We build light electric vehicles in a sheet-metal and machine shop, and customers keep asking us for a driverless base for carts, vending stands and experiments. Please design a four-wheel unmanned vehicle chassis with two load decks and an open bay between them.

1. Volume is 200 a year. Works cost is 4,500 euros at most, with no more than 5,000 euros of special tooling in all. We have no moulding or casting, and only one welder.
2. Payload is 200 kg, shared evenly by the decks, with its centre of gravity up to 150 mm above them. Each deck offers at least 400 x 650 mm, no higher than 550 mm.
3. The bay's floor is at least 300 mm long and 100 mm below the decks. The battery must come out from above while the decks are loaded.
4. Customers' superstructures bolt to the front deck with M6 screws: two rows 626 mm apart, five per row, 78 mm pitch.
5. Limits are 1,800 mm long, 900 mm wide with the wheels straight, and 120 kg. Laden, keep 100 mm free under the body.
6. It drives at 5 km/h on 48 V with 1,600 W of drive power, and runs nine hours laden on the level with its lamps off. It turns within a 3 m radius, body corners included.
7. On dry ground and laden, it climbs 20 degree ramps up to 10 m long, driving forwards, and crosses a 30 mm threshold from standstill.
8. It brakes by itself when the supply fails, and stays parked on 20 degrees for days without power. One person must be able to free a dead vehicle.
9. A touch at either end, or a stop button, cuts the drive and applies the brakes without relying on software.
10. It works outdoors, IP35, from -20 to 60 °C.
11. The customer's computer connects by CAN and draws 12 V at up to 8 A.

## Design

**What 300 kg asks on a ramp**

I take 100 kg for the chassis, so the laden vehicle weighs 2,943 N, or 736 N a wheel, with its centre of gravity about 0.5 m up. On 20 degrees it pulls downhill with 2,943 x sin 20 = 1,007 N. Structural parts are sized at 3 g.

**Two decks, each over its own axle**

A flat platform on full-length top rails would be simplest, but the bay cuts those rails in two. So I set each deck nearly over an axle. The wheelbase is 900 and the decks' middles lie 486.5 from the centre, only 36.5 beyond the axles. A deck's 981 N then bends the middle of the frame by 36 N m, or 107 N m at 3 g. Two low main rails of 30 x 30 x 3 tube take that at about 25 MPa through their screw holes.

The frame takes 34 pieces of this one tube in 6061, sawn, drilled and TIG welded in a fixture. One section means one stock item. The walls are too thin for M6 threads, so rivet nuts carry the screws, including the superstructure's two rows.

**Crossing the threshold**

The front wheels must be pushed over 30 mm by the rear ones. At a grip of 0.8 the rear tyres push with at most 0.8 x 1,472 = 1,177 N. A 250 mm wheel needs 1,472 x tan 40.5° = 1,260 N and stays put. A 400 mm wheel needs 1,472 x tan 31.8° = 912 N. That settles the 400 mm tyres on 10 inch rims.

**Drive in the rear wheels**

One motor with a differential and shafts would fill the space under the rear deck. Two bought 800 W hub motors arrive with wheel, tyre and bearings, and need no gears. The ramp asks (1,007 + 44) x 0.2 / 2 = 105 N m of each. I estimate 50 N m lasting and 140 N m peak, so steep ramps must stay short.

At peak, the axle's key puts about 14 kN on 100 mm² of its flank, or 140 MPa, so the knuckles are 7075. They are milled from plate, as we can't cast them, and diagonally opposite corners share one piece. In front, the 20 mm stub axle sees 736 x 3 x 51 = 113 N m, or 143 MPa, and is 42CrMo4.

**Turning the tyres at standstill**

Skid steering would save the linkage but needs two more hub motors and scrubs all four tyres. I steer the front wheels with a rack instead. With a friction of 0.7 and an arm of 46 mm at the tyre, both wheels ask about 500 N at the rack. The 100 W servo motor with its 50:1 gearbox gives 13 N m lasting, and on a pinion of 13.5 mm pitch radius that is 960 N. The need is 6.8 N m, and the jaw coupling is rated at 16.

The rack moves 39 each way and turns the wheels about 28 degrees inside and 23 outside. Collars stop it at 40. Rack and pinion are cut, hardened and ground. The housing is milled from 6061.

**Springs for an empty and a full vehicle**

Rigid axles would lift a driven wheel on uneven ground, so each corner has a lower arm and a strut, with 34 of bump and 16 of droop. The payload adds 490 N a corner to an empty load of 150 N. A single spring of 41 N/mm sinks only 4 mm empty and hangs loose in droop; one of 6.6 N/mm would sink 74 under the payload. I stand two in series. Together they give 6.6 N/mm and sink 23 empty. After 2 more, an acetal slider sits down and the stiff spring works alone. The payload then takes 14.

The struts push up under a folded channel between the deck rails. At 3 g it sees 1,920 N x 66 mm = 127 N m, or about 70 MPa through the bearing hole. The deck rails then bend by 1,920 N x 156 x 229 / 385 mm = 178 N m, again about 70 MPa. The arms are laser-cut S355 plate with turned sleeves and boss. Their seats are finished after welding, which pulls them out of true.

**A brake that needs no power**

Brakes on the hub motors alone would be cheap. Nose down on 20 degrees, though, the rear axle carries only some 820 N, and holding 1,007 N there would need a grip above 1.2. So all four wheels get discs.

A coil spring pushes a tandem master cylinder, and an electric cylinder holds that spring off. At 14 of stroke the spring gives 17 bar and about 330 N m over the four discs; the ramp needs 1,007 x 0.2 = 201 N m. Fluid seeps over days, so the same spring also pulls a cable to each caliper. At 19 of stroke the cables alone hold an estimated 260 N m.

To free a dead vehicle, a knob on the tail is turned in 14 turns. Its screw travels 21 mm and pushes the spring back to 5 of its stroke, where fluid and cables are slack, at about 1 N m.

**Skins without moulds**

A moulded shell would look smoother, but its moulds break the tooling limit. The skins are 2 mm 5052, laser cut and folded, then powder coated. The nose is punched on the turret instead, which also forms its ribs. Only the side skins have welds, because of the single welder; all skins are screwed on. A deck's widest free field is 184 mm, where the spread payload causes about 56 MPa at 3 g, and perhaps twice that at the edge of the cap's hole.

**Battery, cables and the stop chain**

The 48 V, 20 Ah battery lies in the middle of the belly, on a tray that also cools the drivers. At their limits the motor controllers and the steering draw 2 x 45 + 4 = 94 A. The converter and the brake add some 5 A, which just fills the 100 A main fuse, so such peaks must be short. A 15 A converter supplies a 10 A outlet and the controller.

Sensing edges on both bumpers feed a safety relay. Its contacts and the stop button's lie in series with the contactor's coil, and the brake driver's enable input lies across that coil. So either one drops the drives and frees the brake spring without software.

The front wheels' hoses and parking cables are clipped along the main rails. Looms end in a junction box at each end, and motor cables plug into the axle ends.

**Building it and getting back in**

The frame is welded and coated, then takes its nuts. Steering gear, brake unit, struts and tray are built on the bench and bolted in. Wheels follow, then calipers, bleeding, panels and decks. To change the battery, the fitter takes out four hatch screws and four strap screws, and unplugs the battery's two leads at the fuse box. The opening is 240 wide for a battery of 210, and the decks stay on.

**Check against the brief**

- Volume and cost: not costed. One tube section, folded skins, bought wheels, motors and calipers, and no moulds serve it. A priced parts list, with the additions below, has to show before release whether 4,500 euros holds, as a pair of outdoor safety sensors alone can cost that much. The same list must settle whether the welding fixtures and other special tools stay within 5,000 euros, and whether one welder's hours cover 200 vehicles a year.
- Decks: met, 453 x 736 each at 485, or 490 over the screw heads. At 3 g the frame's 70 MPa or so stay below the roughly 105 that 6061 bears beside a weld, and the skin's 112 below the 160 of 5052-H32. How long the welds last isn't shown: their fatigue has to be worked out before release, and a load test is due.
- Bay: met, 340 long and 125 deep over the hatch screws. Battery access: met with the present battery; the larger one asked for below must pass the same 240 opening.
- Superstructure holes: met, two rows 2 x 313 = 626 apart, each with five M6 rivet nuts at 78.
- Length and width: met, 1,608 and 803 over the screw heads. At full lock the tyres swing out to about 930.
- Mass: about 100 kg by estimate, to be weighed. The larger battery adds about 1.5 x 5.4 = 8 kg and the presence sensors a few more, which raises the loads above by some 4%. That comes within a tenth of the 120 kg allowed, so the limit isn't shown to hold until the pieces' weights are summed.
- Clearance: met, 119 laden under the pan's screws.
- Speed and power: 5 km/h at 66 rpm and 2 x 800 W, met by rating. Nine hours needs an average below 107 W from 960 Wh; I estimate 100 W, to be tested. That is with nothing on the 12 V outlet; 8 A there would about halve the time. Nine hours with the computer at 8 A take 9 x (100 + 96) = 1,764 Wh before losses and the presence sensors' draw. This battery misses that; it takes one two and a half times as large, 2,400 Wh. At the same density, 210 wide and 155 high to keep its boots under the hatch, that one is about 230 long, and the steering and brake drivers stand only 222 apart. Where they and their cables go on the tray has to be worked out before release.
- Turning: met, about 2.6 m over the bumper's corner.
- Ramp: to be tested, 105 N m against 140 peak. In reverse the light rear axle would slip on 20 degrees.
- Threshold: met by calculation. From rest about 44 mm is the limit, so it won't climb kerbs.
- Braking without supply: met by calculation, 330 N m against 201. Parking: to be tested, as the estimated 260 N m hangs on the cables' efficiency. The electric cylinder's lasting 600 N barely exceeds the spring's 595 N, so its 900 N peak pulls the spring back and its holding brake keeps it there.
- Freeing a dead vehicle: met by calculation on the level, 14 turns at about 1 N m and then a push of some 44 N. On a 20 degree ramp the freed vehicle pulls with 1,007 N, more than one person can hold; how it is secured there first is still open and must be settled before release.
- Touch and button: met in function for the button and for a touch on the bumpers, but missed for the panels above them, which feel nothing. How a push anywhere on either can open the coil's circuit too, around the lamps in one and the switches and release screw in the other, has to be worked out before release. From 5 km/h the vehicle still rolls about half a metre, far more than the 22 mm rubber edge gives, so the edge doesn't protect people at full speed. That protection is missed until each end has a safety-rated outdoor presence sensor that opens the coil's circuit early enough to stop short of a person, even down a 20 degree ramp, yet doesn't take the foot of such a ramp for one. Which sensor does both, and where it sits, has to be worked out before release.
- IP35 and temperature: to be tested. The belly box drains, and its units are sealed one by one.
- CAN and 12 V: met, 10 A.

The model still has the 960 Wh battery and its present tray, and it lacks both the presence sensors and the means to feel a push on the panels above the bumpers.

design.py (build123d, millimetres) builds the pieces and their assembly, and ends with product, the parts list, where each made piece names the folder of its shop programs. Its other words: bodies: what moves as one, the first standing still; joins: how the copies of a body hold; joints: a tree, each at 0 in the pose drawn; stops: copies that meet at the end of a range; loops: pins that close a linkage; couples: gears, screws, belts and cables; followers: pushed along until they touch; rolls: how it runs on the floor; springs: their two ends; cables: drawn only; order: each copy with the way it comes from, and how far; show: about six seconds of the product at work; along: threaded on before the wire is fixed; bends: pressed aside as the other moves; carries: the load of its use; yearly: how many are made in a year; spec: the ratings, loads, sizes and flows of such a product; drives: what moves each axis; tools: tool points with their payload. Part 1 of 5:

FILE: design.py
"""Four-wheel drive-by-wire chassis with two decks and an open bay. The nose points to -y, +x is the vehicle's left."""

import math
from collections import namedtuple

from build123d import *


# Stance
WHEELBASE, FRONT_TRACK, REAR_TRACK = 900, 686, 692
HALF_WIDTH, HALF_LENGTH = 400, 804
TYRE_R, TYRE_W, TREAD_BLOCKS = 200, 100, 56
RIM_SEAT_R, RIM_LIP_R, RIM_HALF, RIM_EDGE = 127, 134, 32, 38  # 10 x 2.50 rim
SPOKES, MOTOR_RIBS, HUB_CAP_R = 8, 16, 31
AXLE_Y, AXLE_Z = WHEELBASE / 2, TYRE_R

# Clearance holes
M3_CLEAR, M4_CLEAR, M5_CLEAR, M6_CLEAR, M8_CLEAR = 3.4, 4.5, 5.5, 6.6, 9
M6_WIDE = 7  # ISO 273 coarse, where a folded sheet meets the welded frame
CLINCH_M5_HOLE, CLINCH_M6_HOLE, RIVET_NUT_HOLE, CLIP_HOLE = 6.4, 8.7, 9, 6.5

# Fits
FIT = 0.01  # a sliding journal lies so far under its bore, on the radius
SHAFT_TIGHT, SEAT_TIGHT = 0.01, 0.02  # how tight a bearing sits on its shaft (m5) and in its seat (N7)
HUB_TIGHT = 0.035  # a turning outer ring with C3 clearance in an aluminium hub (P7): 0.013 is left at 60 C, and retaining compound holds it to 150 C
LEAD_IN = 0.8  # the chamfer at the mouth of a milled seat
FOAM, FOAM_FITTED = 3, 2  # gaskets of closed-cell foam, free and squeezed

# Decks
SKIN = 2
DECK_Z, SHOULDER_Z, SKIRT_Z = 485, 470, 458
DECK_FLAT, DECK_IN, DECK_OUT, DECK_LIP = 368, 260, 713, 11
DECK_SCREW_X, MID_SCREW_X = 287, 133
CAP_Y, CAP_D, CAP_HOLE = 603, 52, 45
PAYLOAD_X, PAYLOAD_PITCH, PAYLOAD_HOLES = 313, 78, 5

# Bay
BAY_Y, BAY_Z, COVER_HALF = 170, 354, 144
LINER_IN, HATCH_SCREW_Y = 120, 156  # the liners' margins lie under the hatch
FLOOR_SCREW_Y, SILL_SCREW_Y = 122, 40
BAY_SLOPE = (SHOULDER_Z - BAY_Z) / (DECK_IN - BAY_Y)

# Sides
SIDE_X, SIDE_TOP, SILL_Z, RETURN_X = HALF_WIDTH - SKIN, 467, 270, 355
ARCH_Z, ARCH_R = 430, 50
ARCH_FOOT_IN, ARCH_TOP_IN, ARCH_TOP_OUT, ARCH_FOOT_OUT = 192, 324, 574, 666
ARCH_STRIP, TAB_Y, TAB_HOLE_Y, TAB_HOLE = 150, 238, 208, 12
NOSE_STRIP_W = 12  # ahead of a front tyre: 8 clear of it at any lock and full bump
NOSE_Y, NOSE_Z, CHIN_Z = 752, 431, 247
SIDE_SCREW_Y, SIDE_SCREW_Z = 700, 299

# End panels
PANEL_HALF, PANEL_Y, PANEL_BOTTOM, BEVEL_ANGLE = 354, 756, 212, 37.5
BEVEL_L, LIP_SEAL, LIP_SEAL_AT = 56, (8, 4), 51.5  # the bevel runs on under the deck's lip, which squeezes a foam strip on it to 2.8
PANEL_EARS, PANEL_SCREW_Z = ((222, 284), (344, 420)), (250, 385)
LAMP_X, LAMP_Z, LAMP_D = 273, 322, 102
LAMP_HOLE, LAMP_DEPTH, STIRRUP_T = 90.5, 42, 3
RIB_W, RIB_H, RIB_R = 7, 4, 2
LONG_RIB, LONG_RIB_Z = 650, (233, 386)
SHORT_RIB, SHORT_RIB_Z = 366, (284, 335)
PORT_HOLE = 22.3  # 22 mm panel devices
PORTS = {"stop": (0, 380), "switch": (-105, 310), "gauge": (-35, 310), "can": (35, 310), "outlet": (105, 310), "radio": (240, 380)}

# Bumpers
BAR, BAR_WALL, BUMPER_Z, EDGE_DEPTH, EDGE_HEIGHT = 20, 2, 197, 22, 26
EDGE_CAP_L, EDGE_CAP_PROUD, EDGE_CAP_R = 16, 1.5, 6
BUMPER_HALF, SWEEP_X, SWEEP_ANGLE, SWEEP_R = 394, 295, 11, 200
SHELF, SHELF_HALF, SHELF_Y, BAR_SCREW_X = 3, 308, 786, 260
BAR_Y = HALF_LENGTH - EDGE_DEPTH - BAR / 2

# Fittings under the right sill
ISOLATOR_Y, ISOLATOR_Z, ISOLATOR_NECK, KNOB_D = 62, 227, 15, 30
INLET_X, INLET_SCREW_Y, INLET_EAR = 374, (108, 140), 4

# Frame
TUBE, TUBE_WALL, VENT, PLATE = 30, 3, 4, 6
RAIL_X, RAIL_Z = 90, 153
END_Y, CROSS_Y, POST_X, FLOOR_RAIL_X = 694, 279, 337, 158
POST_Y = END_Y + 8  # corner posts and low crossbars stand clear of the tyres at full lock
BEAM_W, BEAM_T, TOE_PLATE_W, TOE_PLATE_T = 90, 4, 70, 10
CLEVIS_GAP, CLEVIS_LEG, CLEVIS_T = 40, 40, 5
HANGER, STANDOFF_D, PILLAR_D = 40, 16, 25
STANDOFF_THREAD, PILLAR_THREAD = (6, 1, 17), (10, 1.5, 18)  # size, pitch and depth
ARCH_LINER_X, ARCH_LINER_SCREW_X = (176, 352), (205, 325)
HOSE_CLIP_Y, LOOM_CLIP_Y, MOTOR_CLIP_X, CLIP_FOOT = (90, 270, 450), 24, 67, 2
LOOM_CLIP_X = ((-54, -68), (-54, 54, 68, 82))  # under the front and the rear strut beam
H = TUBE / 2
RAIL_TOP, LOW_Z, TOP_Z, FLOOR_Z = RAIL_Z + H, RAIL_Z + TUBE, DECK_Z - SKIN - H, BAY_Z - SKIN - H
FRAME_HALF, PLATE_TOP = POST_X + H, RAIL_Z + H + PLATE
DECK_MID = (CROSS_Y + END_Y) / 2
PAYLOAD_ALONG = [PAYLOAD_PITCH * (k - (PAYLOAD_HOLES - 1) / 2) for k in range(PAYLOAD_HOLES)]

# Suspension: x runs outboard from the middle of an axle
PIVOT_X, PIVOT_SPAN, BALL_X = 128, 74, 278
ARM_T, SLEEVE_D, BOSS_D, BOSS_Z = 6, 32, 34, (-6, 7.6)
BUSH_D, BUSH_L, BUSH_SHELL, BUSH_FLANGE, BUSH_TIGHT = 25, 30, 1, (30, 1.5), 0.05
CORE_D, FERRULE, PIVOT_WASHER = 15, (20, 3), (10.5, 20, 2)  # ISO 7089
Spherical = namedtuple("Spherical", "d outside width ball height")
ARM_JOINT, JOINT_TIGHT = Spherical(12, 26, 9, 22, 24), 0.03  # GE 12 FW with cone spacers
CIRCLIP_T, CIRCLIP_GROOVE = 1.2, (27.2, 1.3)  # DIN 472 for a bore of 26
KNUCKLE_X, KNUCKLE_T, KNUCKLE_W, KNUCKLE_TOP, LUG_T = 292, 50, 36, 86, 40
STEER_X, STEER_Y, STEER_ARM_T, STEER_ARM_H = 253, 95, 24, 16
STRUT_X, STRUT_BOLT_X, STRUT_BOLT_Z = 232, 264, (46, 73)
DAMPER_D, DAMPER_Z, DAMPER_L, PERCH_Z, MOUNT_Z, MOUNT_SPAN = 36, 228, 144, 299, 445, 30
ROD_D, EAR_T, EAR_PLAY, MOUNT_HOLE = 16, 3, 0.2, 32
# The rod is guided at the tube's two ends, by a PTFE-lined bush and a PTFE band on the piston: 88 apart unladen, 103 laden. The top bearing's side load,
# 255 N laden, so puts 420 N on the bush and 165 N on the band; even at a friction of 0.1 that is under a tenth of the spring's force.
GUIDE_L, PISTON_T, BASE_VALVE = 16, 12, 8
# Two springs stand in series, parted by a slider. Together they give 6.6 N/mm: the empty vehicle's 150 N a corner sinks them 23, and at full droop 7 of that is left.
# Once the slider has sat down, 2 further on, the road spring works alone at 41 N/mm: the full payload takes 14 of the bump.
SPRING_D, SPRING_WIRE, SPRING_COILS, SPRING_FITTED, SPRING_FREE = 58, 7, 4.5, 92, 96
TENDER_D, TENDER_WIRE, TENDER_COILS, TENDER_FITTED, TENDER_FREE = 52, 4, 3, 30, 49
SLIDER_T, SLIDER_SPIGOT, SLIDER_GAP, SLIDER_PLAY = 4, 8, 2, 0.5
BUMP, DROOP, BUFFER_GAP = 34, 16, 22  # from the unladen stance; the bump rubber takes the last 12, and with the spring bears over 3 g laden
REBOUND_BUFFER, REBOUND_GIVE = (19, 27, 10), 4  # a rubber ring on the rod takes the end of the droop
TIE_L, TIE_AF, TIE_THREAD = 70, 16, 22
RodEnd = namedtuple("RodEnd", "d ring width ball height reach")
TIE_END = RodEnd(10, 28, 9, 19, 20, 48)  # M10 with cone spacers
KNUCKLE_BOTTOM = RAIL_Z + ARM_JOINT.height / 2 - AXLE_Z

# Hubs and brakes
AXLE_D, AXLE_THREAD, KEY_W, KEY_TO = 20, 16, 6, 12.8  # DIN 6885 key 6 x 6
HUB_BEARING = (20, 47, 14)  # 6204
HUB_L, HUB_D, HUB_FLANGE_D, HUB_FLANGE = 52, 60, 96, 12
HUB_FLOAT, AXLE_WASHER = 0.2, (17, 30, 3)  # the spacer is longer than the land between the bearings; ISO 7089
HUB_WASHER = (16.1, 28, 3)  # DIN 1440: it bears on the inner ring alone
STUB_KEY_L, STUB_KEY_Z, STUB_KEYSEAT = 20, -30, 6.5
MOTOR_PLUG, MOTOR_SOCKET, PLUGGED = (13, 20), (18, 34), 14  # the plug passes through the axle's M16 nut
DISC_X, DISC_D, DISC_T, DISC_BORE, DISC_CIRCLE = 300, 170, 4, 58, 78
CALIPER_TILT, CALIPER_EAR, BRACKET_T = 14, (55, 40), 14
PARK_PIVOT, PARK_ARM, PARK_T, PARK_PIN, PARK_ABUTMENT = (76, 0, -42), 40, 5, 6, (-72, -66)  # the caliper's parking lever, 20 to 1 at the pad
AIR_GAP_R, STACK, STATOR_TEETH, MAGNETS = 99, (-15, 20), 36, 40

# Brake unit: a spring pushes the master cylinder and pulls a cable to each caliper's parking lever, and the electric cylinder holds the spring off.
# By fluid the pads close after 10 of the stroke and clamp at 14, with 17 bar, or 330 N m at the wheels. As the pressure seeps away, or a circuit fails, the spring goes on to 19
# and holds all four discs by the cables alone: 450 N, less 130 of return springs and screw, x 20 x 0.68 of efficiency x 2 x 0.4 x 0.075 m is 260 N m; the laden vehicle needs 200 on 20 degrees.
BRAKE_Y, BRAKE_L, BRAKE_W, BRAKE_H, BRAKE_SCREW_Y = 560, 128, 80, 80, 30
BRAKE_AXIS, BRAKE_WALL, BRAKE_FLOOR, BRAKE_COVER_Y = 44, 16, 12, 16
MASTER_BORE, MASTER_PISTON_L, BRAKE_STROKE, BRAKE_APPLIED = 15.87, 70, 25, 14  # 5/8 inch
ACTUATOR_PILOT, MASTER_PILOT, BRAKE_ROD_D = (48, 4), (32, 6), 16
BRAKE_WIRE, BRAKE_SPRING_D, BRAKE_COILS, BRAKE_SPRING, BRAKE_FREE = 4.5, 44, 9, 66, 145  # 7.5 N/mm, 595 N released
SEAT_T, SEAT_SPIGOT, BALL_STUD = 4, 6, (13, 16, 16.5)  # DIN 71803 C 13: ball, shoulder to its centre, thread
CABLE_PLATE, CABLE_AT, CABLE_SLOT, NIPPLE = (76, 58, 4), (30, 21), 3, (6, 6)
CONDUIT_D, WIRE_D, ADJUSTER, ADJUSTER_IN = 5, 2, (8, 1.25, 24), 12  # the adjusters leave 3 of free play, so that the fluid leads
# To move a dead vehicle, 14 turns of the knob on the tail, at under 1 N m, push the spring back to 5 of its stroke, where fluid and cables are both slack.
# The controller finds no brake pressure while the screw is in, and won't drive.
RELEASE_D, RELEASE_PITCH, RELEASE_Z, RELEASE_TURNS, RELEASE_KNOB, RELEASE_PIN = 10, 1.5, 25, 14, (50, 10), (3, 36)

# Steering gear: z from the housing's foot
MODULE, PINION_TEETH, BACKLASH, PINION_TURN = 1.5, 18, 0.1, 165
RACK_D, RACK_HALF, RACK_JOINT_X, RACK_FLAT, RACK_GAPS, RACK_OFFSET, RACK_AXIS = 20, 136, 122, 4, 21, 110, 29
GEAR_HALF, GEAR_H, GEAR_BACK, GEAR_FEET = 32, 62, 62, ((24, -24), (24, 50))
RACK_BUSH_D, RACK_BUSH_L, RACK_NOSE_D, RACK_STOP, COLLAR_L = 26, 16, 32, 40, 14
LOWER_BEARING, UPPER_BEARING, LOWER_SEAT, UPPER_SEAT = (12, 28, 8), (15, 35, 11), 5, 54  # 6001 and 6202
SHAFT_D, PINION_TOP, OUTPUT_L, COUPLING_Z = 14, 84, 30, 67
COUPLING_D, COUPLING_HUB, COUPLING_GAP, SPIDER = 30, 18.5, 13, (10, 10)  # jaw coupling of size 14 with long hubs; the spider's hole and thickness
SHAFT_KEY, SHAFT_KEY_L, KEYSEAT, KEYWAY = 5, 14, 4, 9.3  # DIN 6885 key 5 x 5; floors of seat and way from the axis
STOOL_D, STOOL_H, GEARBOX_PILOT, GEARBOX_CIRCLE = 80, 69, 50, 70  # 60 mm planetary gearbox flange
YOKE_D, YOKE_L, YOKE_PLUG, ENCODER_SCREW_X = 14, 8, (16, 14), 17.5
YOKE_WIRE, YOKE_SPRING_D, YOKE_COILS, YOKE_SPRING, YOKE_FREE = 1.8, 13, 3, 12, 16  # 100 N on the rack
RACK_PLAY, RACK_SEAT, DIMPLE_D, DIMPLE_DEPTH = 0.06, 17, 6.1, 1.6
RACK_FLOAT, DOWEL, DOWEL_PROUD, DOWEL_OFFSET, DOWEL_TIGHT = 1, (6, 22), 4, 2, 0.02  # ISO 2338
PINION_FOOT, MAGNET, HOLDER_D, HOLDER_L, HOLDER_STEM, MAGNET_GAP = 4, (6, 3), 10, 8, 6, 1.5
STOOL_PLUG = (12, 1.5, 8)  # DIN 906
COUPLING_L = 2 * COUPLING_HUB + COUPLING_GAP
PITCH_R = MODULE * PINION_TEETH / 2
RACK_CENTRES = PITCH_R + RACK_D / 2 - MODULE
RACK_Y, RACK_Z = RACK_OFFSET - AXLE_Y, PLATE_TOP + RACK_AXIS
TIE_SEAT = RACK_Z + RACK_FLAT
TIE_Z = TIE_SEAT + TIE_END.height / 2
GEAR_STEP = RACK_AXIS + 16
GEAR_BORES = ((22, 0), (LOWER_BEARING[1] - SEAT_TIGHT, LOWER_SEAT), (32, LOWER_SEAT + LOWER_BEARING[2] + 1), (UPPER_BEARING[1] - SEAT_TIGHT, UPPER_SEAT))  # diameter and floor
COLLAR_X = GEAR_HALF + RACK_BUSH_L + RACK_STOP

# Belly box and electrics
PAN_X, PAN_Y, PAN_SCREW_Y, PAN_LIP_SCREW_X = 270, 200, 120, 285
TRAY_T, TRAY_X, TRAY_WALL_Z, TRAY_SCREW_Y = 3, 266, 310, 172
GROMMET_HOLE, LEAD_HOLE, GROMMET_PROUD, GROMMET_X, GROMMET_Z, SIDE_GROMMET = 40, 16, 2.5, 60, 260, (ISOLATOR_Y, 235)
BATTERY, PAD_T, STRAP_W, STRAP_SCREW = (210, 150, 95), 3, 80, (26, 92)
CUSHION, CUSHION_FITTED, CUSHION_Y = (70, 24, 6), 4, 58  # foam between strap and battery
Unit = namedtuple("Unit", "length width height fins sockets rows")
CONTROLLER, DRIVER, CONVERTER = Unit(130, 84, 46, 7, 4, 1), Unit(96, 62, 32, 4, 5, 1), Unit(96, 56, 30, 5, 3, 1)
FUSE_BOX, CONTACTOR, JUNCTION, UNIT_EAR = Unit(104, 54, 36, 0, 2, 6), Unit(52, 60, 50, 0, 4, 1), Unit(152, 26, 20, 0, 1, 9), 9
EDGE_RELAY, POST_D, POST_H, POST_LEAD_Z = Unit(70, 44, 30, 0, 2, 2), 18, 14, 9
CASE_L, CASE_W, CASE_H, CASE_WALL, CASE_FLOOR, CASE_LEDGE, LID_T = 140, 104, 38, 6, 3, 4, 3
LID_SCREW, BOARD_SCREW, BOARD_Z, BOARD_THREAD = (64, 46), (46, 32), 9, 5.5
BOARD_L, BOARD_W, BOARD_T, BOARD_R, PLUG_Y = 104, 76, 1.6, 2, 21
PLUG_PITCH, SOCKET_PITCH, SOCKET_Z = 21, 23, 25
SOCKET_THREAD, SOCKET_PROUD = (16, 1.5, 8), 14  # M12 panel sockets; the plugs of their pigtails pass through the tapped holes
CASE_SOCKETS = ("Nose socket", "Bus socket", "Supply socket", "Coil socket", "Tail socket")
TRAY_TOP = RAIL_TOP + TRAY_T

X, Y, Z = Vector(1, 0, 0), Vector(0, 1, 0), Vector(0, 0, 1)
BOTH = (-1, 1)
ON_FLOOR = (Align.CENTER, Align.CENTER, Align.MIN)


# ---------------------------------------------------------------- features

def outline(*points):
    """A sketch through (u, v) corners; a third number rounds that corner."""
    corners = []
    for before, here, after in zip(points[-1:] + points, points, points[1:] + points[:1]):
        p = Vector(here[:2])
        if len(here) > 2 and here[2]:
            a, b = (Vector(before[:2]) - p).normalized(), (Vector(after[:2]) - p).normalized()
            half = math.radians(a.get_angle(b)) / 2
            reach, rise = here[2] / math.tan(half), here[2] / math.sin(half) - here[2]
            corners.append((p + a * reach, p + (a + b).normalized() * rise, p + b * reach))
        else:
            corners.append((p,))
    edges = []
    for corner, following in zip(corners, corners[1:] + corners[:1]):
        if len(corner) == 3:
            edges.append(Edge.make_three_point_arc(*corner))
        if (following[0] - corner[-1]).length > 1e-6:
            edges.append(Edge.make_line(corner[-1], following[0]))
    face = Face(Wire(edges))
    return face if face.normal_at().Z > 0 else -face


def mirrored(*points):
    """Corners followed by their mirror image in the v axis."""
    return (*points, *((-p[0], *p[1:]) for p in reversed(points)))


def half_section(*points):
    """The (radius, z) section of a round piece."""
    return Plane.XZ * outline(*points)


def ring(inside, outside, low, high):
    """The section of a plain ring between two diameters and two heights."""
    return half_section((inside / 2, low), (outside / 2, low), (outside / 2, high), (inside / 2, high))


def bent_section(t, *points):
    """The section of a sheet that lies to the right of a path, bent at an inside radius of t, or 1 more from 3 thick."""
    r = t if t < 3 else t + 1
    path = [Vector(p) for p in points]
    ways = [(b - a).normalized() for a, b in zip(path, path[1:])]
    near, far = [], []
    for p, a, b in zip(path, ways[:1] + ways, ways + ways[-1:]):
        turn = a.cross(b).Z
        q = p + (a + b).cross(Z) * (t / (1 + a.dot(b)))
        radii = (0, 0) if abs(turn) < 1e-9 else (r, r + t) if turn > 0 else (r + t, r)
        near.append((p.X, p.Y, radii[0]))
        far.append((q.X, q.Y, radii[1]))
    return outline(*near, *reversed(far))


def folded(t, outward, base, *flanges):
    """A sheet with flanges, from the corners of its outer faces. A flange is (parent's number, corners), and its first edge is the bend."""
    faces, normals, bends = [Face(Wire.make_polygon(base))], [Vector(outward)], []
    for parent, corners in flanges:
        face, a, b = Face(Wire.make_polygon(corners)), Vector(corners[0]), Vector(corners[1])
        along, n = (b - a).normalized(), normals[parent]
        leave = along.cross(n)
        leave *= math.copysign(1, leave.dot(a - faces[parent].center()))
        go = face.center() - a
        go = (go - along * go.dot(along)).normalized()
        angle = math.atan2(-go.dot(n), go.dot(leave))
        m = n * math.cos(angle) + leave * math.sin(angle)
        radius = 2 * t if angle > 0 else -t
        back = abs(radius * math.tan(angle / 2))

        def trimmed(sheet, inward):
            a2, b2, zone, relief = a - along * t, b + along * t, inward * back, inward * (back + t / 2)
            notch = [a2 - inward * 2 * t, b2 - inward * 2 * t, b2 + relief, b + relief, b + zone, a + zone, a + relief, a2 + relief]
            return max(sheet.cut(Face(Wire.make_polygon(notch))).faces(), key=lambda f: f.area)

        faces[parent] = trimmed(faces[parent], -leave)
        faces.append(trimmed(face, go))
        normals.append(m)
        a1, b1 = a - leave * back, b - leave * back
        root = Face(Wire.make_polygon([a1, b1, b1 - n * t, a1 - n * t]))
        bends.append(Solid.revolve(root, abs(math.degrees(angle)), Axis(a1 - n * radius, leave.cross(go))))
    panels = [Solid.extrude(face, -n * t) for face, n in zip(faces, normals)]
    return panels[0].fuse(*panels[1:], *bends, tol=1e-4).clean()


def drill(d, depth, way, *points, tip=False):
    """Holes from each point along a way; with a tip they end in the drill's point."""
    shape = Solid.revolve(half_section((0, 0), (d / 2, 0), (d / 2, depth), (0, depth + 0.3 * d * tip)), 360, Axis.Z)
    add([Plane(p, z_dir=way) * shape for p in points], mode=Mode.SUBTRACT)


def tap(d, pitch, depth, way, *points):
    """Blind tapped holes, drilled three pitches deeper than the thread."""
    drill(d, depth, way, *points)
    drill(round(d - pitch + 0.001, 1), depth + 3 * pitch, way, *points, tip=True)


def lead_in(d, way, *points):
    """A chamfer at the mouth of each bore."""
    cone = Solid.make_cone(d / 2 + LEAD_IN, d / 2 - LEAD_IN, 2 * LEAD_IN)
    add([Plane(p, z_dir=way) * cone for p in points], mode=Mode.SUBTRACT)


def peg(d, length, way, *points):
    """Round bosses from each point along a way."""
    add([Solid.make_cylinder(d / 2, length, Plane(p, z_dir=way)) for p in points])


def block(x, y, z, radius=0, mode=Mode.ADD):
    """A block between three pairs of limits, its upright edges rounded."""
    (x0, x1), (y0, y1) = x, y
    plan = outline((x0, y0, radius), (x1, y0, radius), (x1, y1, radius), (x0, y1, radius))
    extrude(Plane.XY.offset(z[0]) * plan, z[1] - z[0], mode=mode)


def about(size, middle=0):
    return (middle - size / 2, middle + size / 2)


def four(x, y, z=0):
    return [(i * x, j * y, z) for i in BOTH for j in BOTH]


def on_circle(d, count, z=0, start=45):
    return [Vector(d / 2, 0, z).rotate(Axis.Z, start + 360 * k / count) for k in range(count)]


def hexagon(across):
    return outline(*((p.X, p.Y) for p in on_circle(across / math.cos(math.pi / 6), 6, start=0)))


def bay_y(z):
    """Where the bay's slope passes a height."""
    return BAY_Y + (z - BAY_Z) / BAY_SLOPE


# ---------------------------------------------------------------- body

BAY_PATH = ((-bay_y(SIDE_TOP), SIDE_TOP), (-BAY_Y, BAY_Z), (BAY_Y, BAY_Z), (bay_y(SIDE_TOP), SIDE_TOP))
BEVEL_TOP = (NOSE_Y - (SIDE_TOP - NOSE_Z), SIDE_TOP)
UP_BEVEL = (-Y).rotate(Axis.X, -BEVEL_ANGLE)
STRIP_W = SIDE_X - SKIN - RETURN_X
DECK_SCREWS = [(s * x, END_Y) for s in BOTH for x in (DECK_SCREW_X, MID_SCREW_X)] + [(s * DECK_SCREW_X, CROSS_Y) for s in BOTH]
COVER_SCREWS = [(s * MID_SCREW_X, CROSS_Y) for s in BOTH]
LINER_SCREWS = [(x, s * y) for s in BOTH for x, y in ((POST_X, FLOOR_SCREW_Y), (POST_X, SILL_SCREW_Y), (FLOOR_RAIL_X, FLOOR_SCREW_Y))]
SIDE_SCREWS = [s * y for s in BOTH for y in (FLOOR_SCREW_Y, SIDE_SCREW_Y)]


def deck(payload):
    """A shallow lid with chamfered shoulders, skirts, upright ends and a lip that sheds rain onto the end panel's bevel."""
    y0, y1, fold, foot = DECK_IN + 2 * SKIN, DECK_OUT - 2 * SKIN, DECK_FLAT - 2 * SKIN, SIDE_TOP + 0.5
    top = [(-DECK_FLAT, DECK_IN, DECK_Z), (DECK_FLAT, DECK_IN, DECK_Z), (DECK_FLAT, DECK_OUT, DECK_Z), (-DECK_FLAT, DECK_OUT, DECK_Z)]
    flanges = []
    for s in BOTH:
        shoulder = [(s * HALF_WIDTH, y1, SHOULDER_Z), (s * HALF_WIDTH, y0, SHOULDER_Z)]
        flanges.append((0, [(s * DECK_FLAT, y0, DECK_Z), (s * DECK_FLAT, y1, DECK_Z), *shoulder]))
        flanges.append((len(flanges), [*shoulder, (s * HALF_WIDTH, y0, SKIRT_Z), (s * HALF_WIDTH, y1, SKIRT_Z)]))
    wing = [(fold, DECK_Z), (fold, DECK_Z - 2.5 * SKIN), (DECK_FLAT + 8, DECK_Z - 2.5 * SKIN), (SIDE_X, SHOULDER_Z), (SIDE_X, foot)]
    for y in (DECK_IN, DECK_OUT):
        flanges.append((0, [(-fold, y, DECK_Z), *((x, y, z) for x, z in mirrored(*wing)[:-1])]))
    lip = [Vector(x, DECK_OUT, SHOULDER_Z) - UP_BEVEL * reach for x, reach in mirrored((PANEL_HALF - SKIN, DECK_LIP), (PANEL_HALF - SKIN, 0))]
    flanges.append((len(flanges), lip[1:] + lip[:1]))
    holes = DECK_SCREWS + COVER_SCREWS + [(s * PAYLOAD_X, DECK_MID + y) for s in BOTH for y in PAYLOAD_ALONG if payload]
    with BuildPart() as part:
        add(folded(SKIN, Z, top, *flanges))
        drill(M6_WIDE, SKIN, -Z, *((x, y, DECK_Z) for x, y in holes))
        drill(CAP_HOLE, SKIN, -Z, (0, CAP_Y, DECK_Z))
    return part.part


def make_front_deck():
    return deck(payload=True)


def make_rear_deck():
    return deck(payload=False)


def make_side_skin():
    """Two arches and the bay's notch; the sill is folded in and ends in two tabs."""
    profile = mirrored((ARCH_FOOT_IN, SILL_Z), (ARCH_TOP_IN, ARCH_Z), (ARCH_TOP_OUT, ARCH_Z), (ARCH_FOOT_OUT, SILL_Z), (NOSE_Y, SILL_Z), (NOSE_Y, NOSE_Z), BEVEL_TOP, BAY_PATH[3], BAY_PATH[2])
    root, clear = ARCH_FOOT_IN - 1, SIDE_X - 2.5 * SKIN
    sill = mirrored((root, SIDE_X), (root, clear), (TAB_Y, clear), (TAB_Y, RETURN_X + 14), (TAB_Y - 14, RETURN_X))
    with BuildPart() as part:
        add(folded(SKIN, X, [(SIDE_X, y, z) for y, z in profile], (0, [(x, y, SILL_Z) for y, x in sill[-1:] + sill[:-1]])))
        crowns = [e for e in part.edges().filter_by(Axis.X) if abs(e.center().Z - ARCH_Z) < 0.1]
        fillet(crowns, ARCH_R)
        drill(M6_WIDE, SKIN, -X, *((SIDE_X, y, SIDE_SCREW_Z) for y in SIDE_SCREWS))
        drill(TAB_HOLE, SKIN, Z, *((INLET_X, s * TAB_HOLE_Y, SILL_Z) for s in BOTH))
        drill(CLINCH_M6_HOLE, SKIN, Z, *((INLET_X, s * y, SILL_Z) for s in BOTH for y in INLET_SCREW_Y))  # drains and the charging inlet's nuts
    return part.part


def make_bay_strip():
    with BuildPart() as part:
        extrude(Plane.YZ.offset(RETURN_X) * bent_section(SKIN, *BAY_PATH), STRIP_W)
    return part.part


def make_left_corner():
    """The facet beside an end panel: bevel, upright face and pointed chin."""
    chin = outline((RETURN_X + 16, CHIN_Z), (SIDE_X, CHIN_Z), (SIDE_X, SILL_Z), (SIDE_X - SKIN, SILL_Z))
    with BuildPart() as part:
        extrude(Plane.YZ.offset(RETURN_X) * bent_section(SKIN, BEVEL_TOP, (NOSE_Y, NOSE_Z), (NOSE_Y, CHIN_Z)), STRIP_W)
        extrude(Plane.XZ.offset(-NOSE_Y) * chin, SKIN, mode=Mode.SUBTRACT)
    return part.part


def make_right_corner():
    with BuildPart() as part:
        add(mirror(make_left_corner(), Plane.XZ, mode=Mode.PRIVATE))
    return part.part


def make_arch_strip():
    """The return along a leg of an arch, tapered at its top."""
    with BuildPart() as part:
        extrude(outline((0, 0), (0, ARCH_STRIP), (-8, ARCH_STRIP), (-STRIP_W, ARCH_STRIP - 45), (-STRIP_W, 0)), SKIN / 2, both=True)
    return part.part


def make_nose_strip():
    """The narrow return ahead of a front tyre."""
    with BuildPart() as part:
        extrude(outline((0, 0), (0, ARCH_STRIP), (-NOSE_STRIP_W, ARCH_STRIP, 4), (-NOSE_STRIP_W, 0, 4)), SKIN / 2, both=True)
    return part.part


def make_bay_liner():
    with BuildPart() as part:
        extrude(Plane.YZ.offset(LINER_IN) * bent_section(SKIN, *BAY_PATH), PANEL_HALF - LINER_IN)
        drill(M6_WIDE, SKIN, -Z, *((x, y, BAY_Z) for x, y in LINER_SCREWS))
        drill(CLINCH_M6_HOLE, SKIN, -Z, *((MID_SCREW_X, s * HATCH_SCREW_Y, BAY_Z) for s in BOTH))
    return part.part


def make_slope_cover():
    """Hooks over a deck's edge by a narrow lip with two ears, and lies on the liners' slopes."""
    foot, lip, ear = BAY_Z + SKIN + 0.5, CROSS_Y - 4, CROSS_Y + 11
    with BuildPart() as part:
        extrude(Plane.YZ * bent_section(SKIN, (ear, DECK_Z), (DECK_IN, DECK_Z), (DECK_IN, SHOULDER_Z), (bay_y(foot), foot)), COVER_HALF, both=True)
        gap = mirrored((MID_SCREW_X - 22, lip), (MID_SCREW_X - 10, ear))
        extrude(Plane.XY.offset(DECK_Z) * outline(*gap), SKIN, mode=Mode.SUBTRACT)
        drill(M6_WIDE, SKIN, Z, *((x, y, DECK_Z) for x, y in COVER_SCREWS))
    return part.part


def make_hatch():
    with BuildPart() as part:
        with BuildSketch():
            RectangleRounded(2 * COVER_HALF, 2 * (BAY_Y - 1.5), 2)
            with GridLocations(2 * MID_SCREW_X, 2 * HATCH_SCREW_Y, 2, 2):
                Circle(M6_WIDE / 2, mode=Mode.SUBTRACT)
        extrude(amount=SKIN)
    return part.part


def end_panel():
    """An upright face with a bevelled top, and two ears a side that reach back to the corner posts."""
    x, back = PANEL_HALF, POST_Y - H
    face = [(-x, PANEL_Y, PANEL_BOTTOM), (x, PANEL_Y, PANEL_BOTTOM), (x, PANEL_Y, NOSE_Z), (-x, PANEL_Y, NOSE_Z)]
    bevel = (0, [face[3], face[2], *(Vector(p) + UP_BEVEL * BEVEL_L for p in face[2:])])
    ears = [(0, [(s * x, PANEL_Y, low), (s * x, PANEL_Y, high), (s * x, back, high), (s * x, back, low)]) for s in BOTH for low, high in PANEL_EARS]
    with BuildPart() as part:
        add(folded(SKIN, Y, face, bevel, *ears))
        for s in BOTH:
            drill(M6_WIDE, SKIN, -s * X, *((s * x, POST_Y, z) for z in PANEL_SCREW_Z))
    return part.part


RIBS = [(LONG_RIB, z) for z in LONG_RIB_Z] + [(SHORT_RIB, z) for z in SHORT_RIB_Z]  # the long ribs keep their height to their ends, as the turret's tool leaves them


def make_nose_panel():
    with BuildPart() as part:
        add(end_panel())
        for y, mode in ((PANEL_Y, Mode.ADD), (PANEL_Y - SKIN, Mode.SUBTRACT)):
            for length, z in RIBS:
                with BuildSketch(Plane((0, y, z), x_dir=X, z_dir=Y)):
                    RectangleRounded(length + 2 * RIB_H, RIB_W + 2 * RIB_H, RIB_R + RIB_H)
                extrude(amount=RIB_H, taper=45, mode=mode)
        drill(LAMP_HOLE, SKIN, -Y, *((s * LAMP_X, PANEL_Y, LAMP_Z) for s in BOTH))
    return part.part


def make_tail_panel():
    with BuildPart() as part:
        add(end_panel())
        drill(PORT_HOLE, SKIN, -Y, *((x, PANEL_Y, z) for x, z in PORTS.values()))
        drill(LEAD_HOLE, SKIN, -Y, (0, PANEL_Y, PLATE_TOP + BRAKE_AXIS + RELEASE_Z))
    return part.part


def make_lip_seal():
    with BuildPart() as part:
        block(about(2 * (PANEL_HALF - SKIN)), about(LIP_SEAL[0]), (0, LIP_SEAL[1]))
    return part.part


def make_arch_liner():
    """Keeps spray off the back of the bay."""
    seat, width = TOP_Z - H, ARCH_LINER_X[1] - ARCH_LINER_X[0]
    with BuildPart() as part:
        extrude(Plane.YZ * bent_section(SKIN, (BAY_Y + 6, BAY_Z - 8), (bay_y(seat) + 10, seat), (CROSS_Y + H, seat)), width / 2, both=True)
        drill(M6_WIDE, SKIN, -Z, *((x, CROSS_Y, seat) for x in about(ARCH_LINER_SCREW_X[1] - ARCH_LINER_SCREW_X[0])))
    return part.part


def make_deck_cap():
    r = CAP_HOLE / 2
    with BuildPart() as part:
        revolve(half_section((0, 1.5), (CAP_D / 2, 1.5, 1), (CAP_D / 2, 0), (r, 0), (r, -SKIN), (r + 0.7, -SKIN), (r - 1, -7), (r - 2.5, -7), (r - 2.5, -0.5), (0, -0.5)), Axis.Z)
    return part.part


def make_lamp_housing():
    r, rim = (LAMP_HOLE - 0.5) / 2, LAMP_D / 2
    with BuildPart() as part:
        revolve(half_section((0, -LAMP_DEPTH), (r - 12, -LAMP_DEPTH), (r, -LAMP_DEPTH + 14), (r, 0), (rim, 0), (rim, 3, 1), (rim - 3, 4), (rim - 3, 1), (r - 2, 1), (r - 2, -24), (0, -24)), Axis.Z)
        drill(6, 16, Z, (0, 0, -LAMP_DEPTH))
    return part.part


def make_lamp_halo():
    with BuildPart() as part:
        revolve(half_section((31, 1), (LAMP_D / 2 - 3, 1), (LAMP_D / 2 - 3, 6, 3), (31, 6, 1.5)), Axis.Z)
    return part.part


def make_lamp_reflector():
    """A bowl with a bar of two projector lenses."""
    with BuildPart() as part:
        revolve(half_section((0, -24), (34, -24), (34, 1), (30, 1), (24, -10, 12), (0, -14)), Axis.Z)
        for y in about(19):
            block(about(32), about(13, y), (-16, -3), 5)
    return part.part


def make_lamp_lens():
    with BuildPart() as part:
        revolve(half_section((0, 1), (31, 1), (31, 4), (16, 6.5, 60), (0, 6.5)), Axis.Z)
    return part.part


def make_lamp_gasket():
    with BuildPart() as part:
        revolve(ring(LAMP_HOLE, LAMP_D, 0, FOAM), Axis.Z)
    return part.part


def make_lamp_clamp():
    """Screwed tight to the lamp's back, its legs push on the panel and squeeze the gasket."""
    r, panel = LAMP_HOLE / 2 + 3, -SKIN - FOAM_FITTED
    with BuildPart() as part:
        extrude(Plane.YZ * bent_section(STIRRUP_T, (-r, panel), (-r, -LAMP_DEPTH), (r, -LAMP_DEPTH), (r, panel)), 12, both=True)
        drill(M6_CLEAR, STIRRUP_T, -Z, (0, 0, -LAMP_DEPTH))
    return part.part


# ---------------------------------------------------------------- bumpers

BAR_SCREWS = [s * x for s in BOTH for x in (MID_SCREW_X, BAR_SCREW_X)]
SHELF_SCREWS = [s * x for s in BOTH for x in (MID_SCREW_X, DECK_SCREW_X)]
SWEEP_BACK = (BUMPER_HALF - SWEEP_X) * math.tan(math.radians(SWEEP_ANGLE))
BAR_WIRE_X, BAR_WIRE_Y, BAR_WIRE_HOLE = 200, 740, 8  # the sensing edge's lead passes through the bar and rises through the shelf


def make_bumper_shelf():
    top, back = BUMPER_Z + BAR / 2 + SHELF, POST_Y + H
    with BuildPart() as part:
        extrude(Plane.YZ * bent_section(SHELF, (back, LOW_Z - H), (back, top), (SHELF_Y, top)), SHELF_HALF, both=True)
        drill(M6_WIDE, SHELF, Y, *((x, back, LOW_Z) for x in SHELF_SCREWS))
        drill(M6_WIDE, SHELF, -Z, *((x, BAR_Y, top) for x in BAR_SCREWS))
        drill(LEAD_HOLE, SHELF, -Z, (BAR_WIRE_X, BAR_WIRE_Y, top))
    return part.part


def bumper_end(swept):
    """The plane in which a bumper starts, looking along it."""
    heading = X.rotate(Axis.Z, SWEEP_ANGLE * swept)
    return Plane((-BUMPER_HALF, -SWEEP_BACK * swept, 0), x_dir=Z.cross(heading), z_dir=heading)


def along_bumper(section, swept):
    """A section carried along a bumper's middle line."""
    with BuildPart() as part:
        with BuildLine() as line:
            if swept:
                FilletPolyline((-BUMPER_HALF, -SWEEP_BACK), (-SWEEP_X, 0), (SWEEP_X, 0), (BUMPER_HALF, -SWEEP_BACK), radius=SWEEP_R)
            else:
                Line((-BUMPER_HALF, 0), (BUMPER_HALF, 0))
        sweep(bumper_end(swept) * section, line.wire())
    return part.part


def square_tube(size, wall):
    return Face.make_rect(size, size).cut(Face.make_rect(size - 2 * wall, size - 2 * wall)).face()


def bumper_bar(swept):
    with BuildPart() as part:
        add(along_bumper(square_tube(BAR, BAR_WALL), swept))
        drill(RIVET_NUT_HOLE, BAR_WALL, -Z, *((x, 0, BAR / 2) for x in BAR_SCREWS))
        drill(BAR_WIRE_HOLE, BAR, -Y, (BAR_WIRE_X, BAR / 2, 0))
    return part.part


def sensing_edge(swept):
    """A rubber profile with a rounded, moulded cap at each end."""
    top, back, front = BAR / 2, BAR / 2, BAR / 2 + EDGE_DEPTH
    skin = lambda proud, r: outline((back, top + proud), (front, top + proud, r), (front, top - EDGE_HEIGHT - proud, r), (back, top - EDGE_HEIGHT - proud))
    with BuildPart() as part:
        add(along_bumper(skin(0, 9), swept))
        cap = extrude(bumper_end(swept) * skin(EDGE_CAP_PROUD, 7), EDGE_CAP_L)
        mirror(cap, Plane.YZ)
        for k in (0, -1):
            fillet(part.faces().sort_by(Axis.X)[k].edges().sort_by(Axis.Y)[1:], EDGE_CAP_R)
        peg(BAR_WIRE_HOLE, BAR + 3, -Y, (BAR_WIRE_X, back, 0))  # the lead's sleeve
        drill(4.5, BAR + 3, -Y, (BAR_WIRE_X, back, 0))
    return part.part


def make_front_bar():
    return bumper_bar(swept=True)


def make_rear_bar():
    return bumper_bar(swept=False)


def make_front_edge():
    return sensing_edge(swept=True)


def make_rear_edge():
    return sensing_edge(swept=False)


def make_bar_plug():  # its ribs are drawn as a plain plug
    with BuildPart() as part:
        block(about(BAR), about(BAR), (0, 4), 2)
        block(*[about(BAR - 2 * BAR_WALL + 0.08)] * 2, (-12, 0), 1)
    return part.part


# ---------------------------------------------------------------- frame

Tube = namedtuple("Tube", "length up down clips", defaults=[()])
POST_L = TOP_Z - LOW_Z - TUBE
POST_Z = (TOP_Z + LOW_Z) / 2
OUTRIGGER_X = (FLOOR_RAIL_X + POST_X) / 2


def either(*sizes):
    return [s * size for size in sizes for s in BOTH]


# Each tube lies along x; up and down list its rivet nuts, clips the place and the face of each cable clip
MAIN_RAIL = Tube(2 * POST_Y + TUBE, either(TRAY_SCREW_Y), either(PAN_SCREW_Y), [(x, Y) for x in either(*HOSE_CLIP_Y)])
LOW_CROSSBAR = Tube(2 * FRAME_HALF, either(DECK_SCREW_X, MID_SCREW_X), [])
TOP_CROSSBAR = Tube(2 * FRAME_HALF, either(DECK_SCREW_X, MID_SCREW_X), either(JUNCTION.length / 2 + UNIT_EAR))
BAY_CROSSBAR = Tube(2 * FRAME_HALF, either(DECK_SCREW_X, MID_SCREW_X), either(*ARCH_LINER_SCREW_X))
FRONT_DECK_RAIL = Tube(END_Y - CROSS_Y - TUBE, PAYLOAD_ALONG, [])
REAR_DECK_RAIL = Tube(END_Y - CROSS_Y - TUBE, [], [])
CORNER_POST = Tube(POST_L, [z - POST_Z for z in PANEL_SCREW_Z], [])
BAY_POST = Tube(POST_L, [], [])
BAY_SILL = Tube(2 * FLOOR_RAIL_X + TUBE, [], [], [(x, Z) for x in either(MOTOR_CLIP_X)])
FLOOR_RAIL = Tube(2 * CROSS_Y - TUBE, either(FLOOR_SCREW_Y), [])
OUTRIGGER = Tube(POST_X - FLOOR_RAIL_X - TUBE, [], [PAN_LIP_SCREW_X - OUTRIGGER_X])
SILL_RAIL = Tube(2 * FLOOR_SCREW_Y + TUBE, either(FLOOR_SCREW_Y, SILL_SCREW_Y), [])
SILL_HANGER = Tube(HANGER, [], [])


def frame_tube(tube):
    """A length of square tube with holes for its rivet nuts and clips, and a vent."""
    with BuildPart() as part:
        extrude(Plane.YZ * square_tube(TUBE, TUBE_WALL), tube.length / 2, both=True)
        for way, places in ((Z, tube.up), (-Z, tube.down)):
            if places:
                drill(RIVET_NUT_HOLE, TUBE_WALL, -way, *(X * x + way * H for x in places))
        for x, way in tube.clips:
            drill(CLIP_HOLE, TUBE_WALL, -way, X * x + way * H)
        drill(VENT, TUBE_WALL, Z, (0, 0, -H))
    return part.part


def make_main_rail():
    return frame_tube(MAIN_RAIL)


def make_low_crossbar():
    return frame_tube(LOW_CROSSBAR)


def make_top_crossbar():
    return frame_tube(TOP_CROSSBAR)


def make_bay_crossbar():
    return frame_tube(BAY_CROSSBAR)


def make_front_deck_rail():
    return frame_tube(FRONT_DECK_RAIL)


def make_rear_deck_rail():
    return frame_tube(REAR_DECK_RAIL)


def make_corner_post():
    return frame_tube(CORNER_POST)


def make_bay_post():
    return frame_tube(BAY_POST)


def make_bay_sill():
    return frame_tube(BAY_SILL)


def make_floor_rail():
    return frame_tube(FLOOR_RAIL)


def make_outrigger():
    return frame_tube(OUTRIGGER)


def make_sill_rail():
    return frame_tube(SILL_RAIL)


def make_sill_hanger():
    return frame_tube(SILL_HANGER)


def make_strut_beam():
    """A channel between the deck rails; the struts' top bearings hang under its web."""
    w = BEAM_W / 2
    with BuildPart() as part:
        extrude(Plane.YZ * bent_section(BEAM_T, (w, TUBE), (w, 0), (-w, 0), (-w, TUBE)), PAYLOAD_X - H, both=True)
        drill(MOUNT_HOLE, BEAM_T, Z, *((x, 0, 0) for x in either(STRUT_X)))
        drill(M8_CLEAR, BEAM_T, Z, *((x, 0, 0) for x in either(STRUT_X - MOUNT_SPAN, STRUT_X + MOUNT_SPAN)))
        drill(36, BEAM_T, Z, *((x, 0, 0) for x in either(40, 120)))
        drill(CLIP_HOLE, BEAM_T, Z, *((x, y, 0) for x in sorted({x for row in LOOM_CLIP_X for x in row}) for y in either(LOOM_CLIP_Y)))
    return part.part


def make_arm_clevis():
    """A slice of channel, its back at y = 0."""
    w = CLEVIS_GAP + 2 * CLEVIS_T
    with BuildPart() as part:
        block(about(w), (0, CLEVIS_LEG), about(TUBE))
        block(about(CLEVIS_GAP), (CLEVIS_T, CLEVIS_LEG), about(TUBE), mode=Mode.SUBTRACT)
        drill(10.2, w, X, (-w / 2, PIVOT_X - RAIL_X - H, 0))
    return part.part


STANDOFF_L, PILLAR_L = SIDE_X - SKIN - FRAME_HALF, TIE_SEAT - RAIL_TOP - TOE_PLATE_T


def pillar(d, length, thread, pitch, depth):
    with BuildPart() as part:
        Cylinder(d / 2, length, align=ON_FLOOR)
        chamfer(part.edges().sort_by(Axis.Z)[-1], 0.5)
        tap(thread, pitch, depth, -Z, (0, 0, length))
    return part.part


def make_skin_standoff():
    return pillar(STANDOFF_D, STANDOFF_L, *STANDOFF_THREAD)


def make_toe_pillar():
    return pillar(PILLAR_D, PILLAR_L, *PILLAR_THREAD)


GEAR_SCREWS = [(s * x, y, 0) for x, y in GEAR_FEET for s in BOTH]
GEAR_DOWELS = [(x, RACK_CENTRES + DOWEL_OFFSET, 0) for x in either(GEAR_HALF - RACK_BUSH_L / 2)]
BRAKE_FEET = four(30, BRAKE_SCREW_Y)


def make_rack_plate():
    with BuildPart() as part:
        block(about(2 * RAIL_X + H), (-48, GEAR_BACK), (0, PLATE), 5)
        drill(48, PLATE, Z, (0, 0, 0))
        drill(M6_CLEAR, PLATE, Z, *GEAR_SCREWS)
        drill(DOWEL[0] + 0.4, PLATE, Z, *GEAR_DOWELS)
    return part.part


def make_toe_plate():
    """Its ends are cut back round the lower arms' sleeves."""
    end, w, notch_x, notch_y = RACK_JOINT_X + 22, TOE_PLATE_W / 2, RAIL_X + H + 5, RACK_OFFSET - PIVOT_SPAN - BUSH_L / 2 - 3
    with BuildPart() as part:
        extrude(outline(*mirrored((end, -w, 10), (end, notch_y, 10), (notch_x, notch_y, 6), (notch_x, w, 5))), TOE_PLATE_T)
    return part.part


def make_brake_plate():
    with BuildPart() as part:
        block(about(2 * RAIL_X + H), about(BRAKE_W + 10), (0, PLATE), 5)
        drill(M6_CLEAR, PLATE, Z, *BRAKE_FEET)
    return part.part


def make_switch_plate():
    """Hangs from the right sill rail and carries the battery isolator."""
    with BuildPart() as part:
        block((-34, 62), (-23, FLOOR_Z - H - ISOLATOR_Z), (0, PLATE), 6)
        drill(PORT_HOLE, PLATE, Z, (0, 0, 0))
    return part.part


# ---------------------------------------------------------------- suspension

ARM_L = BALL_X - PIVOT_X


def make_arm_plate():
    """The wishbone; its feet meet the sleeves and its saddle takes the boss."""
    foot, neck = SLEEVE_D / 2, BOSS_D / 2
    half = ((10, 82, 9), (PIVOT_SPAN - 11, foot + 8, 4), (PIVOT_SPAN - 11, foot), (PIVOT_SPAN + 11, foot), (PIVOT_SPAN + 11, foot + 14, 4), (neck + 1, ARM_L - 24, 20), (neck + 1, ARM_L - 8))
    with BuildPart() as part:
        extrude(outline(*mirrored(*half)), ARM_T / 2, both=True)
        drill(BOSS_D, ARM_T, Z, (0, ARM_L, -ARM_T / 2))
    return part.part


def make_arm_sleeve():
    """Reamed for its bush after welding."""
    with BuildPart() as part:
        revolve(ring(BUSH_D - BUSH_TIGHT, SLEEVE_D, *about(BUSH_L)), Axis.Z)
        chamfer(part.edges().filter_by(GeomType.CIRCLE), 0.5)
    return part.part


def make_arm_boss():
    """Houses the lower ball joint between a shoulder and a circlip; bored after welding."""
    (low, high), r, seat, face, groove = BOSS_Z, BOSS_D / 2, (ARM_JOINT.outside - JOINT_TIGHT) / 2, ARM_JOINT.width / 2, CIRCLIP_GROOVE[0] / 2
    with BuildPart() as part:
        revolve(half_section((seat - 1.5, low), (r - 0.5, low), (r, low + 0.5), (r, high - 0.5), (r - 0.5, high), (seat + 0.4, high), (seat, high - 0.4), (seat, -face), (seat - 1.5, -face)), Axis.Z)
        revolve(ring(0, 2 * groove, face, face + CIRCLIP_GROOVE[1]), Axis.Z, mode=Mode.SUBTRACT)
    return part.part


def make_arm_bush_shell():
    """Pressed in up to its flange; the two flanges of an arm face opposite ways and hold it fore and aft."""
    r, end, (flange, t) = BUSH_D / 2, BUSH_L / 2, BUSH_FLANGE
    with BuildPart() as part:
        revolve(half_section((r - BUSH_SHELL, -end), (r - 0.5, -end), (r, 1 - end), (r, end), (flange / 2, end), (flange / 2, end + t), (r - BUSH_SHELL, end + t)), Axis.Z)
    return part.part


def make_arm_bush():
    with BuildPart() as part:
        revolve(ring(CORE_D + 0.1, BUSH_D - 2 * BUSH_SHELL, *about(BUSH_L)), Axis.Z)
    return part.part


def make_arm_bush_core():
    """A chamfered ferrule at each end leads it into the clevis, with 0.2 of play, and spreads the bolt's 35 N m over the legs."""
    end, (d, t) = (CLEVIS_GAP - 0.2) / 2, FERRULE
    half = ((end, 5.05), (end, d / 2 - 0.6), (end - 1, d / 2), (end - t, d / 2), (end - t, CORE_D / 2))
    with BuildPart() as part:
        revolve(half_section(*((r, z) for z, r in mirrored(*half))), Axis.Z)
    return part.part

def rod_end_eye(size):
    """The eye about z, its threaded shank along x."""
    with BuildPart() as part:
        Cylinder(size.ring / 2, size.width)
        peg(size.d, size.reach - size.ring / 2 + 2, X, (size.ring / 2 - 2, 0, 0))
        Sphere(size.ball / 2 + 0.03, mode=Mode.SUBTRACT)
    return part.part


def joint_ball(d, ball, height):
    """A bored ball with a cone spacer on each side."""
    neck = d / 2 + 1.3
    with BuildPart() as part:
        Sphere(ball / 2)
        revolve(half_section(*((r, z) for z, r in mirrored((height / 2, 0), (height / 2, neck + 1), (height / 2 - 2, neck)))), Axis.Z)
        Cylinder(d / 2 + 0.05, 2 * height, mode=Mode.SUBTRACT)
    return part.part


def make_tie_end():
    return rod_end_eye(TIE_END)


def make_tie_ball():
    return joint_ball(TIE_END.d, TIE_END.ball, TIE_END.height)


def make_arm_bearing():
    """The outer ring of the lower ball joint."""
    with BuildPart() as part:
        Cylinder(ARM_JOINT.outside / 2, ARM_JOINT.width)
        chamfer(part.edges().filter_by(GeomType.CIRCLE), 0.3)
        Sphere(ARM_JOINT.ball / 2 + 0.03, mode=Mode.SUBTRACT)
    return part.part


def make_arm_circlip():  # its lugs are left off
    with BuildPart() as part:
        revolve(ring(ARM_JOINT.outside - 3, CIRCLIP_GROOVE[0], 0, CIRCLIP_T), Axis.Z, 325)
    return part.part


def make_arm_ball():
    return joint_ball(ARM_JOINT.d, ARM_JOINT.ball, ARM_JOINT.height)


def make_tie_rod():
    """Both threads are right-handed: toe is set by half turns of a rod end, 0.45 degrees each."""
    with BuildPart() as part:
        extrude(hexagon(TIE_AF), TIE_L / 2, both=True)
        drill(8.5, TIE_L, Z, (0, 0, -TIE_L / 2))
        for s in BOTH:
            drill(TIE_END.d, TIE_THREAD, -s * Z, (0, 0, s * TIE_L / 2))
    return part.part


def by_caliper(out, across, radius=0):
    """A knuckle's (y, z) for a point measured out from the axle toward the caliper, and across."""
    p = Vector(out, across).rotate(Axis.Z, CALIPER_TILT)
    return (-p.X, p.Y, radius)


def knuckle_blank():
    """The axle runs along x and the outer face is x = 0; the steering arm points to +y, the caliper's bracket to -y."""
    w, seat = KNUCKLE_W / 2, TIE_SEAT - AXLE_Z
    low, (out, across) = seat - STEER_ARM_H, CALIPER_EAR
    arm = outline((0, low - 12), (w, low - 12), (w, low, 9), (STEER_Y + 12, low, 2), (STEER_Y + 12, seat, 2), (w, seat, 9), (w, seat + 12), (0, seat + 12))
    ear_top = by_caliper(out, across)[1] + 11
    bracket = outline((0, KNUCKLE_BOTTOM), (-74, KNUCKLE_BOTTOM, 9), (-74, -14, 8), by_caliper(45, -12, 14), by_caliper(45, 14, 14), by_caliper(out + 12, across - 8, 8),
                      (-52, ear_top, 8), (-w, ear_top, 9), (-w, ear_top + 12), (0, ear_top + 12))
    ball_x = BALL_X - KNUCKLE_X
    with BuildPart() as part:
        extrude(Plane.YZ * outline((w, KNUCKLE_BOTTOM, 3), (w, KNUCKLE_TOP, 5), (-w, KNUCKLE_TOP, 5), (-w, KNUCKLE_BOTTOM)), -KNUCKLE_T)
        block((-KNUCKLE_T, -LUG_T), about(KNUCKLE_W), (24, KNUCKLE_TOP), mode=Mode.SUBTRACT)  # room for the damper
        block((-KNUCKLE_T, 2 * ball_x), about(KNUCKLE_W), (KNUCKLE_BOTTOM, -22), mode=Mode.SUBTRACT)  # room for the lower arm
        extrude(Plane.YZ.offset(-KNUCKLE_T) * arm, STEER_ARM_T)
        extrude(Plane.YZ * bracket, -BRACKET_T)
        drill(AXLE_D, KNUCKLE_T, -X, (0, 0, 0))
        lead_in(AXLE_D, -X, (0, 0, 0))
        drill(8, BRACKET_T, -X, *((0, *by_caliper(out, s * across)[:2]) for s in BOTH))
        drill(8.2, KNUCKLE_W, Y, *((STRUT_BOLT_X - KNUCKLE_X, -w, z) for z in STRUT_BOLT_Z))
        drill(ARM_JOINT.d, -KNUCKLE_BOTTOM, Z, (ball_x, 0, KNUCKLE_BOTTOM))
        drill(TIE_END.d, STEER_ARM_H, Z, (STEER_X - KNUCKLE_X, STEER_Y, low))
    return part.part
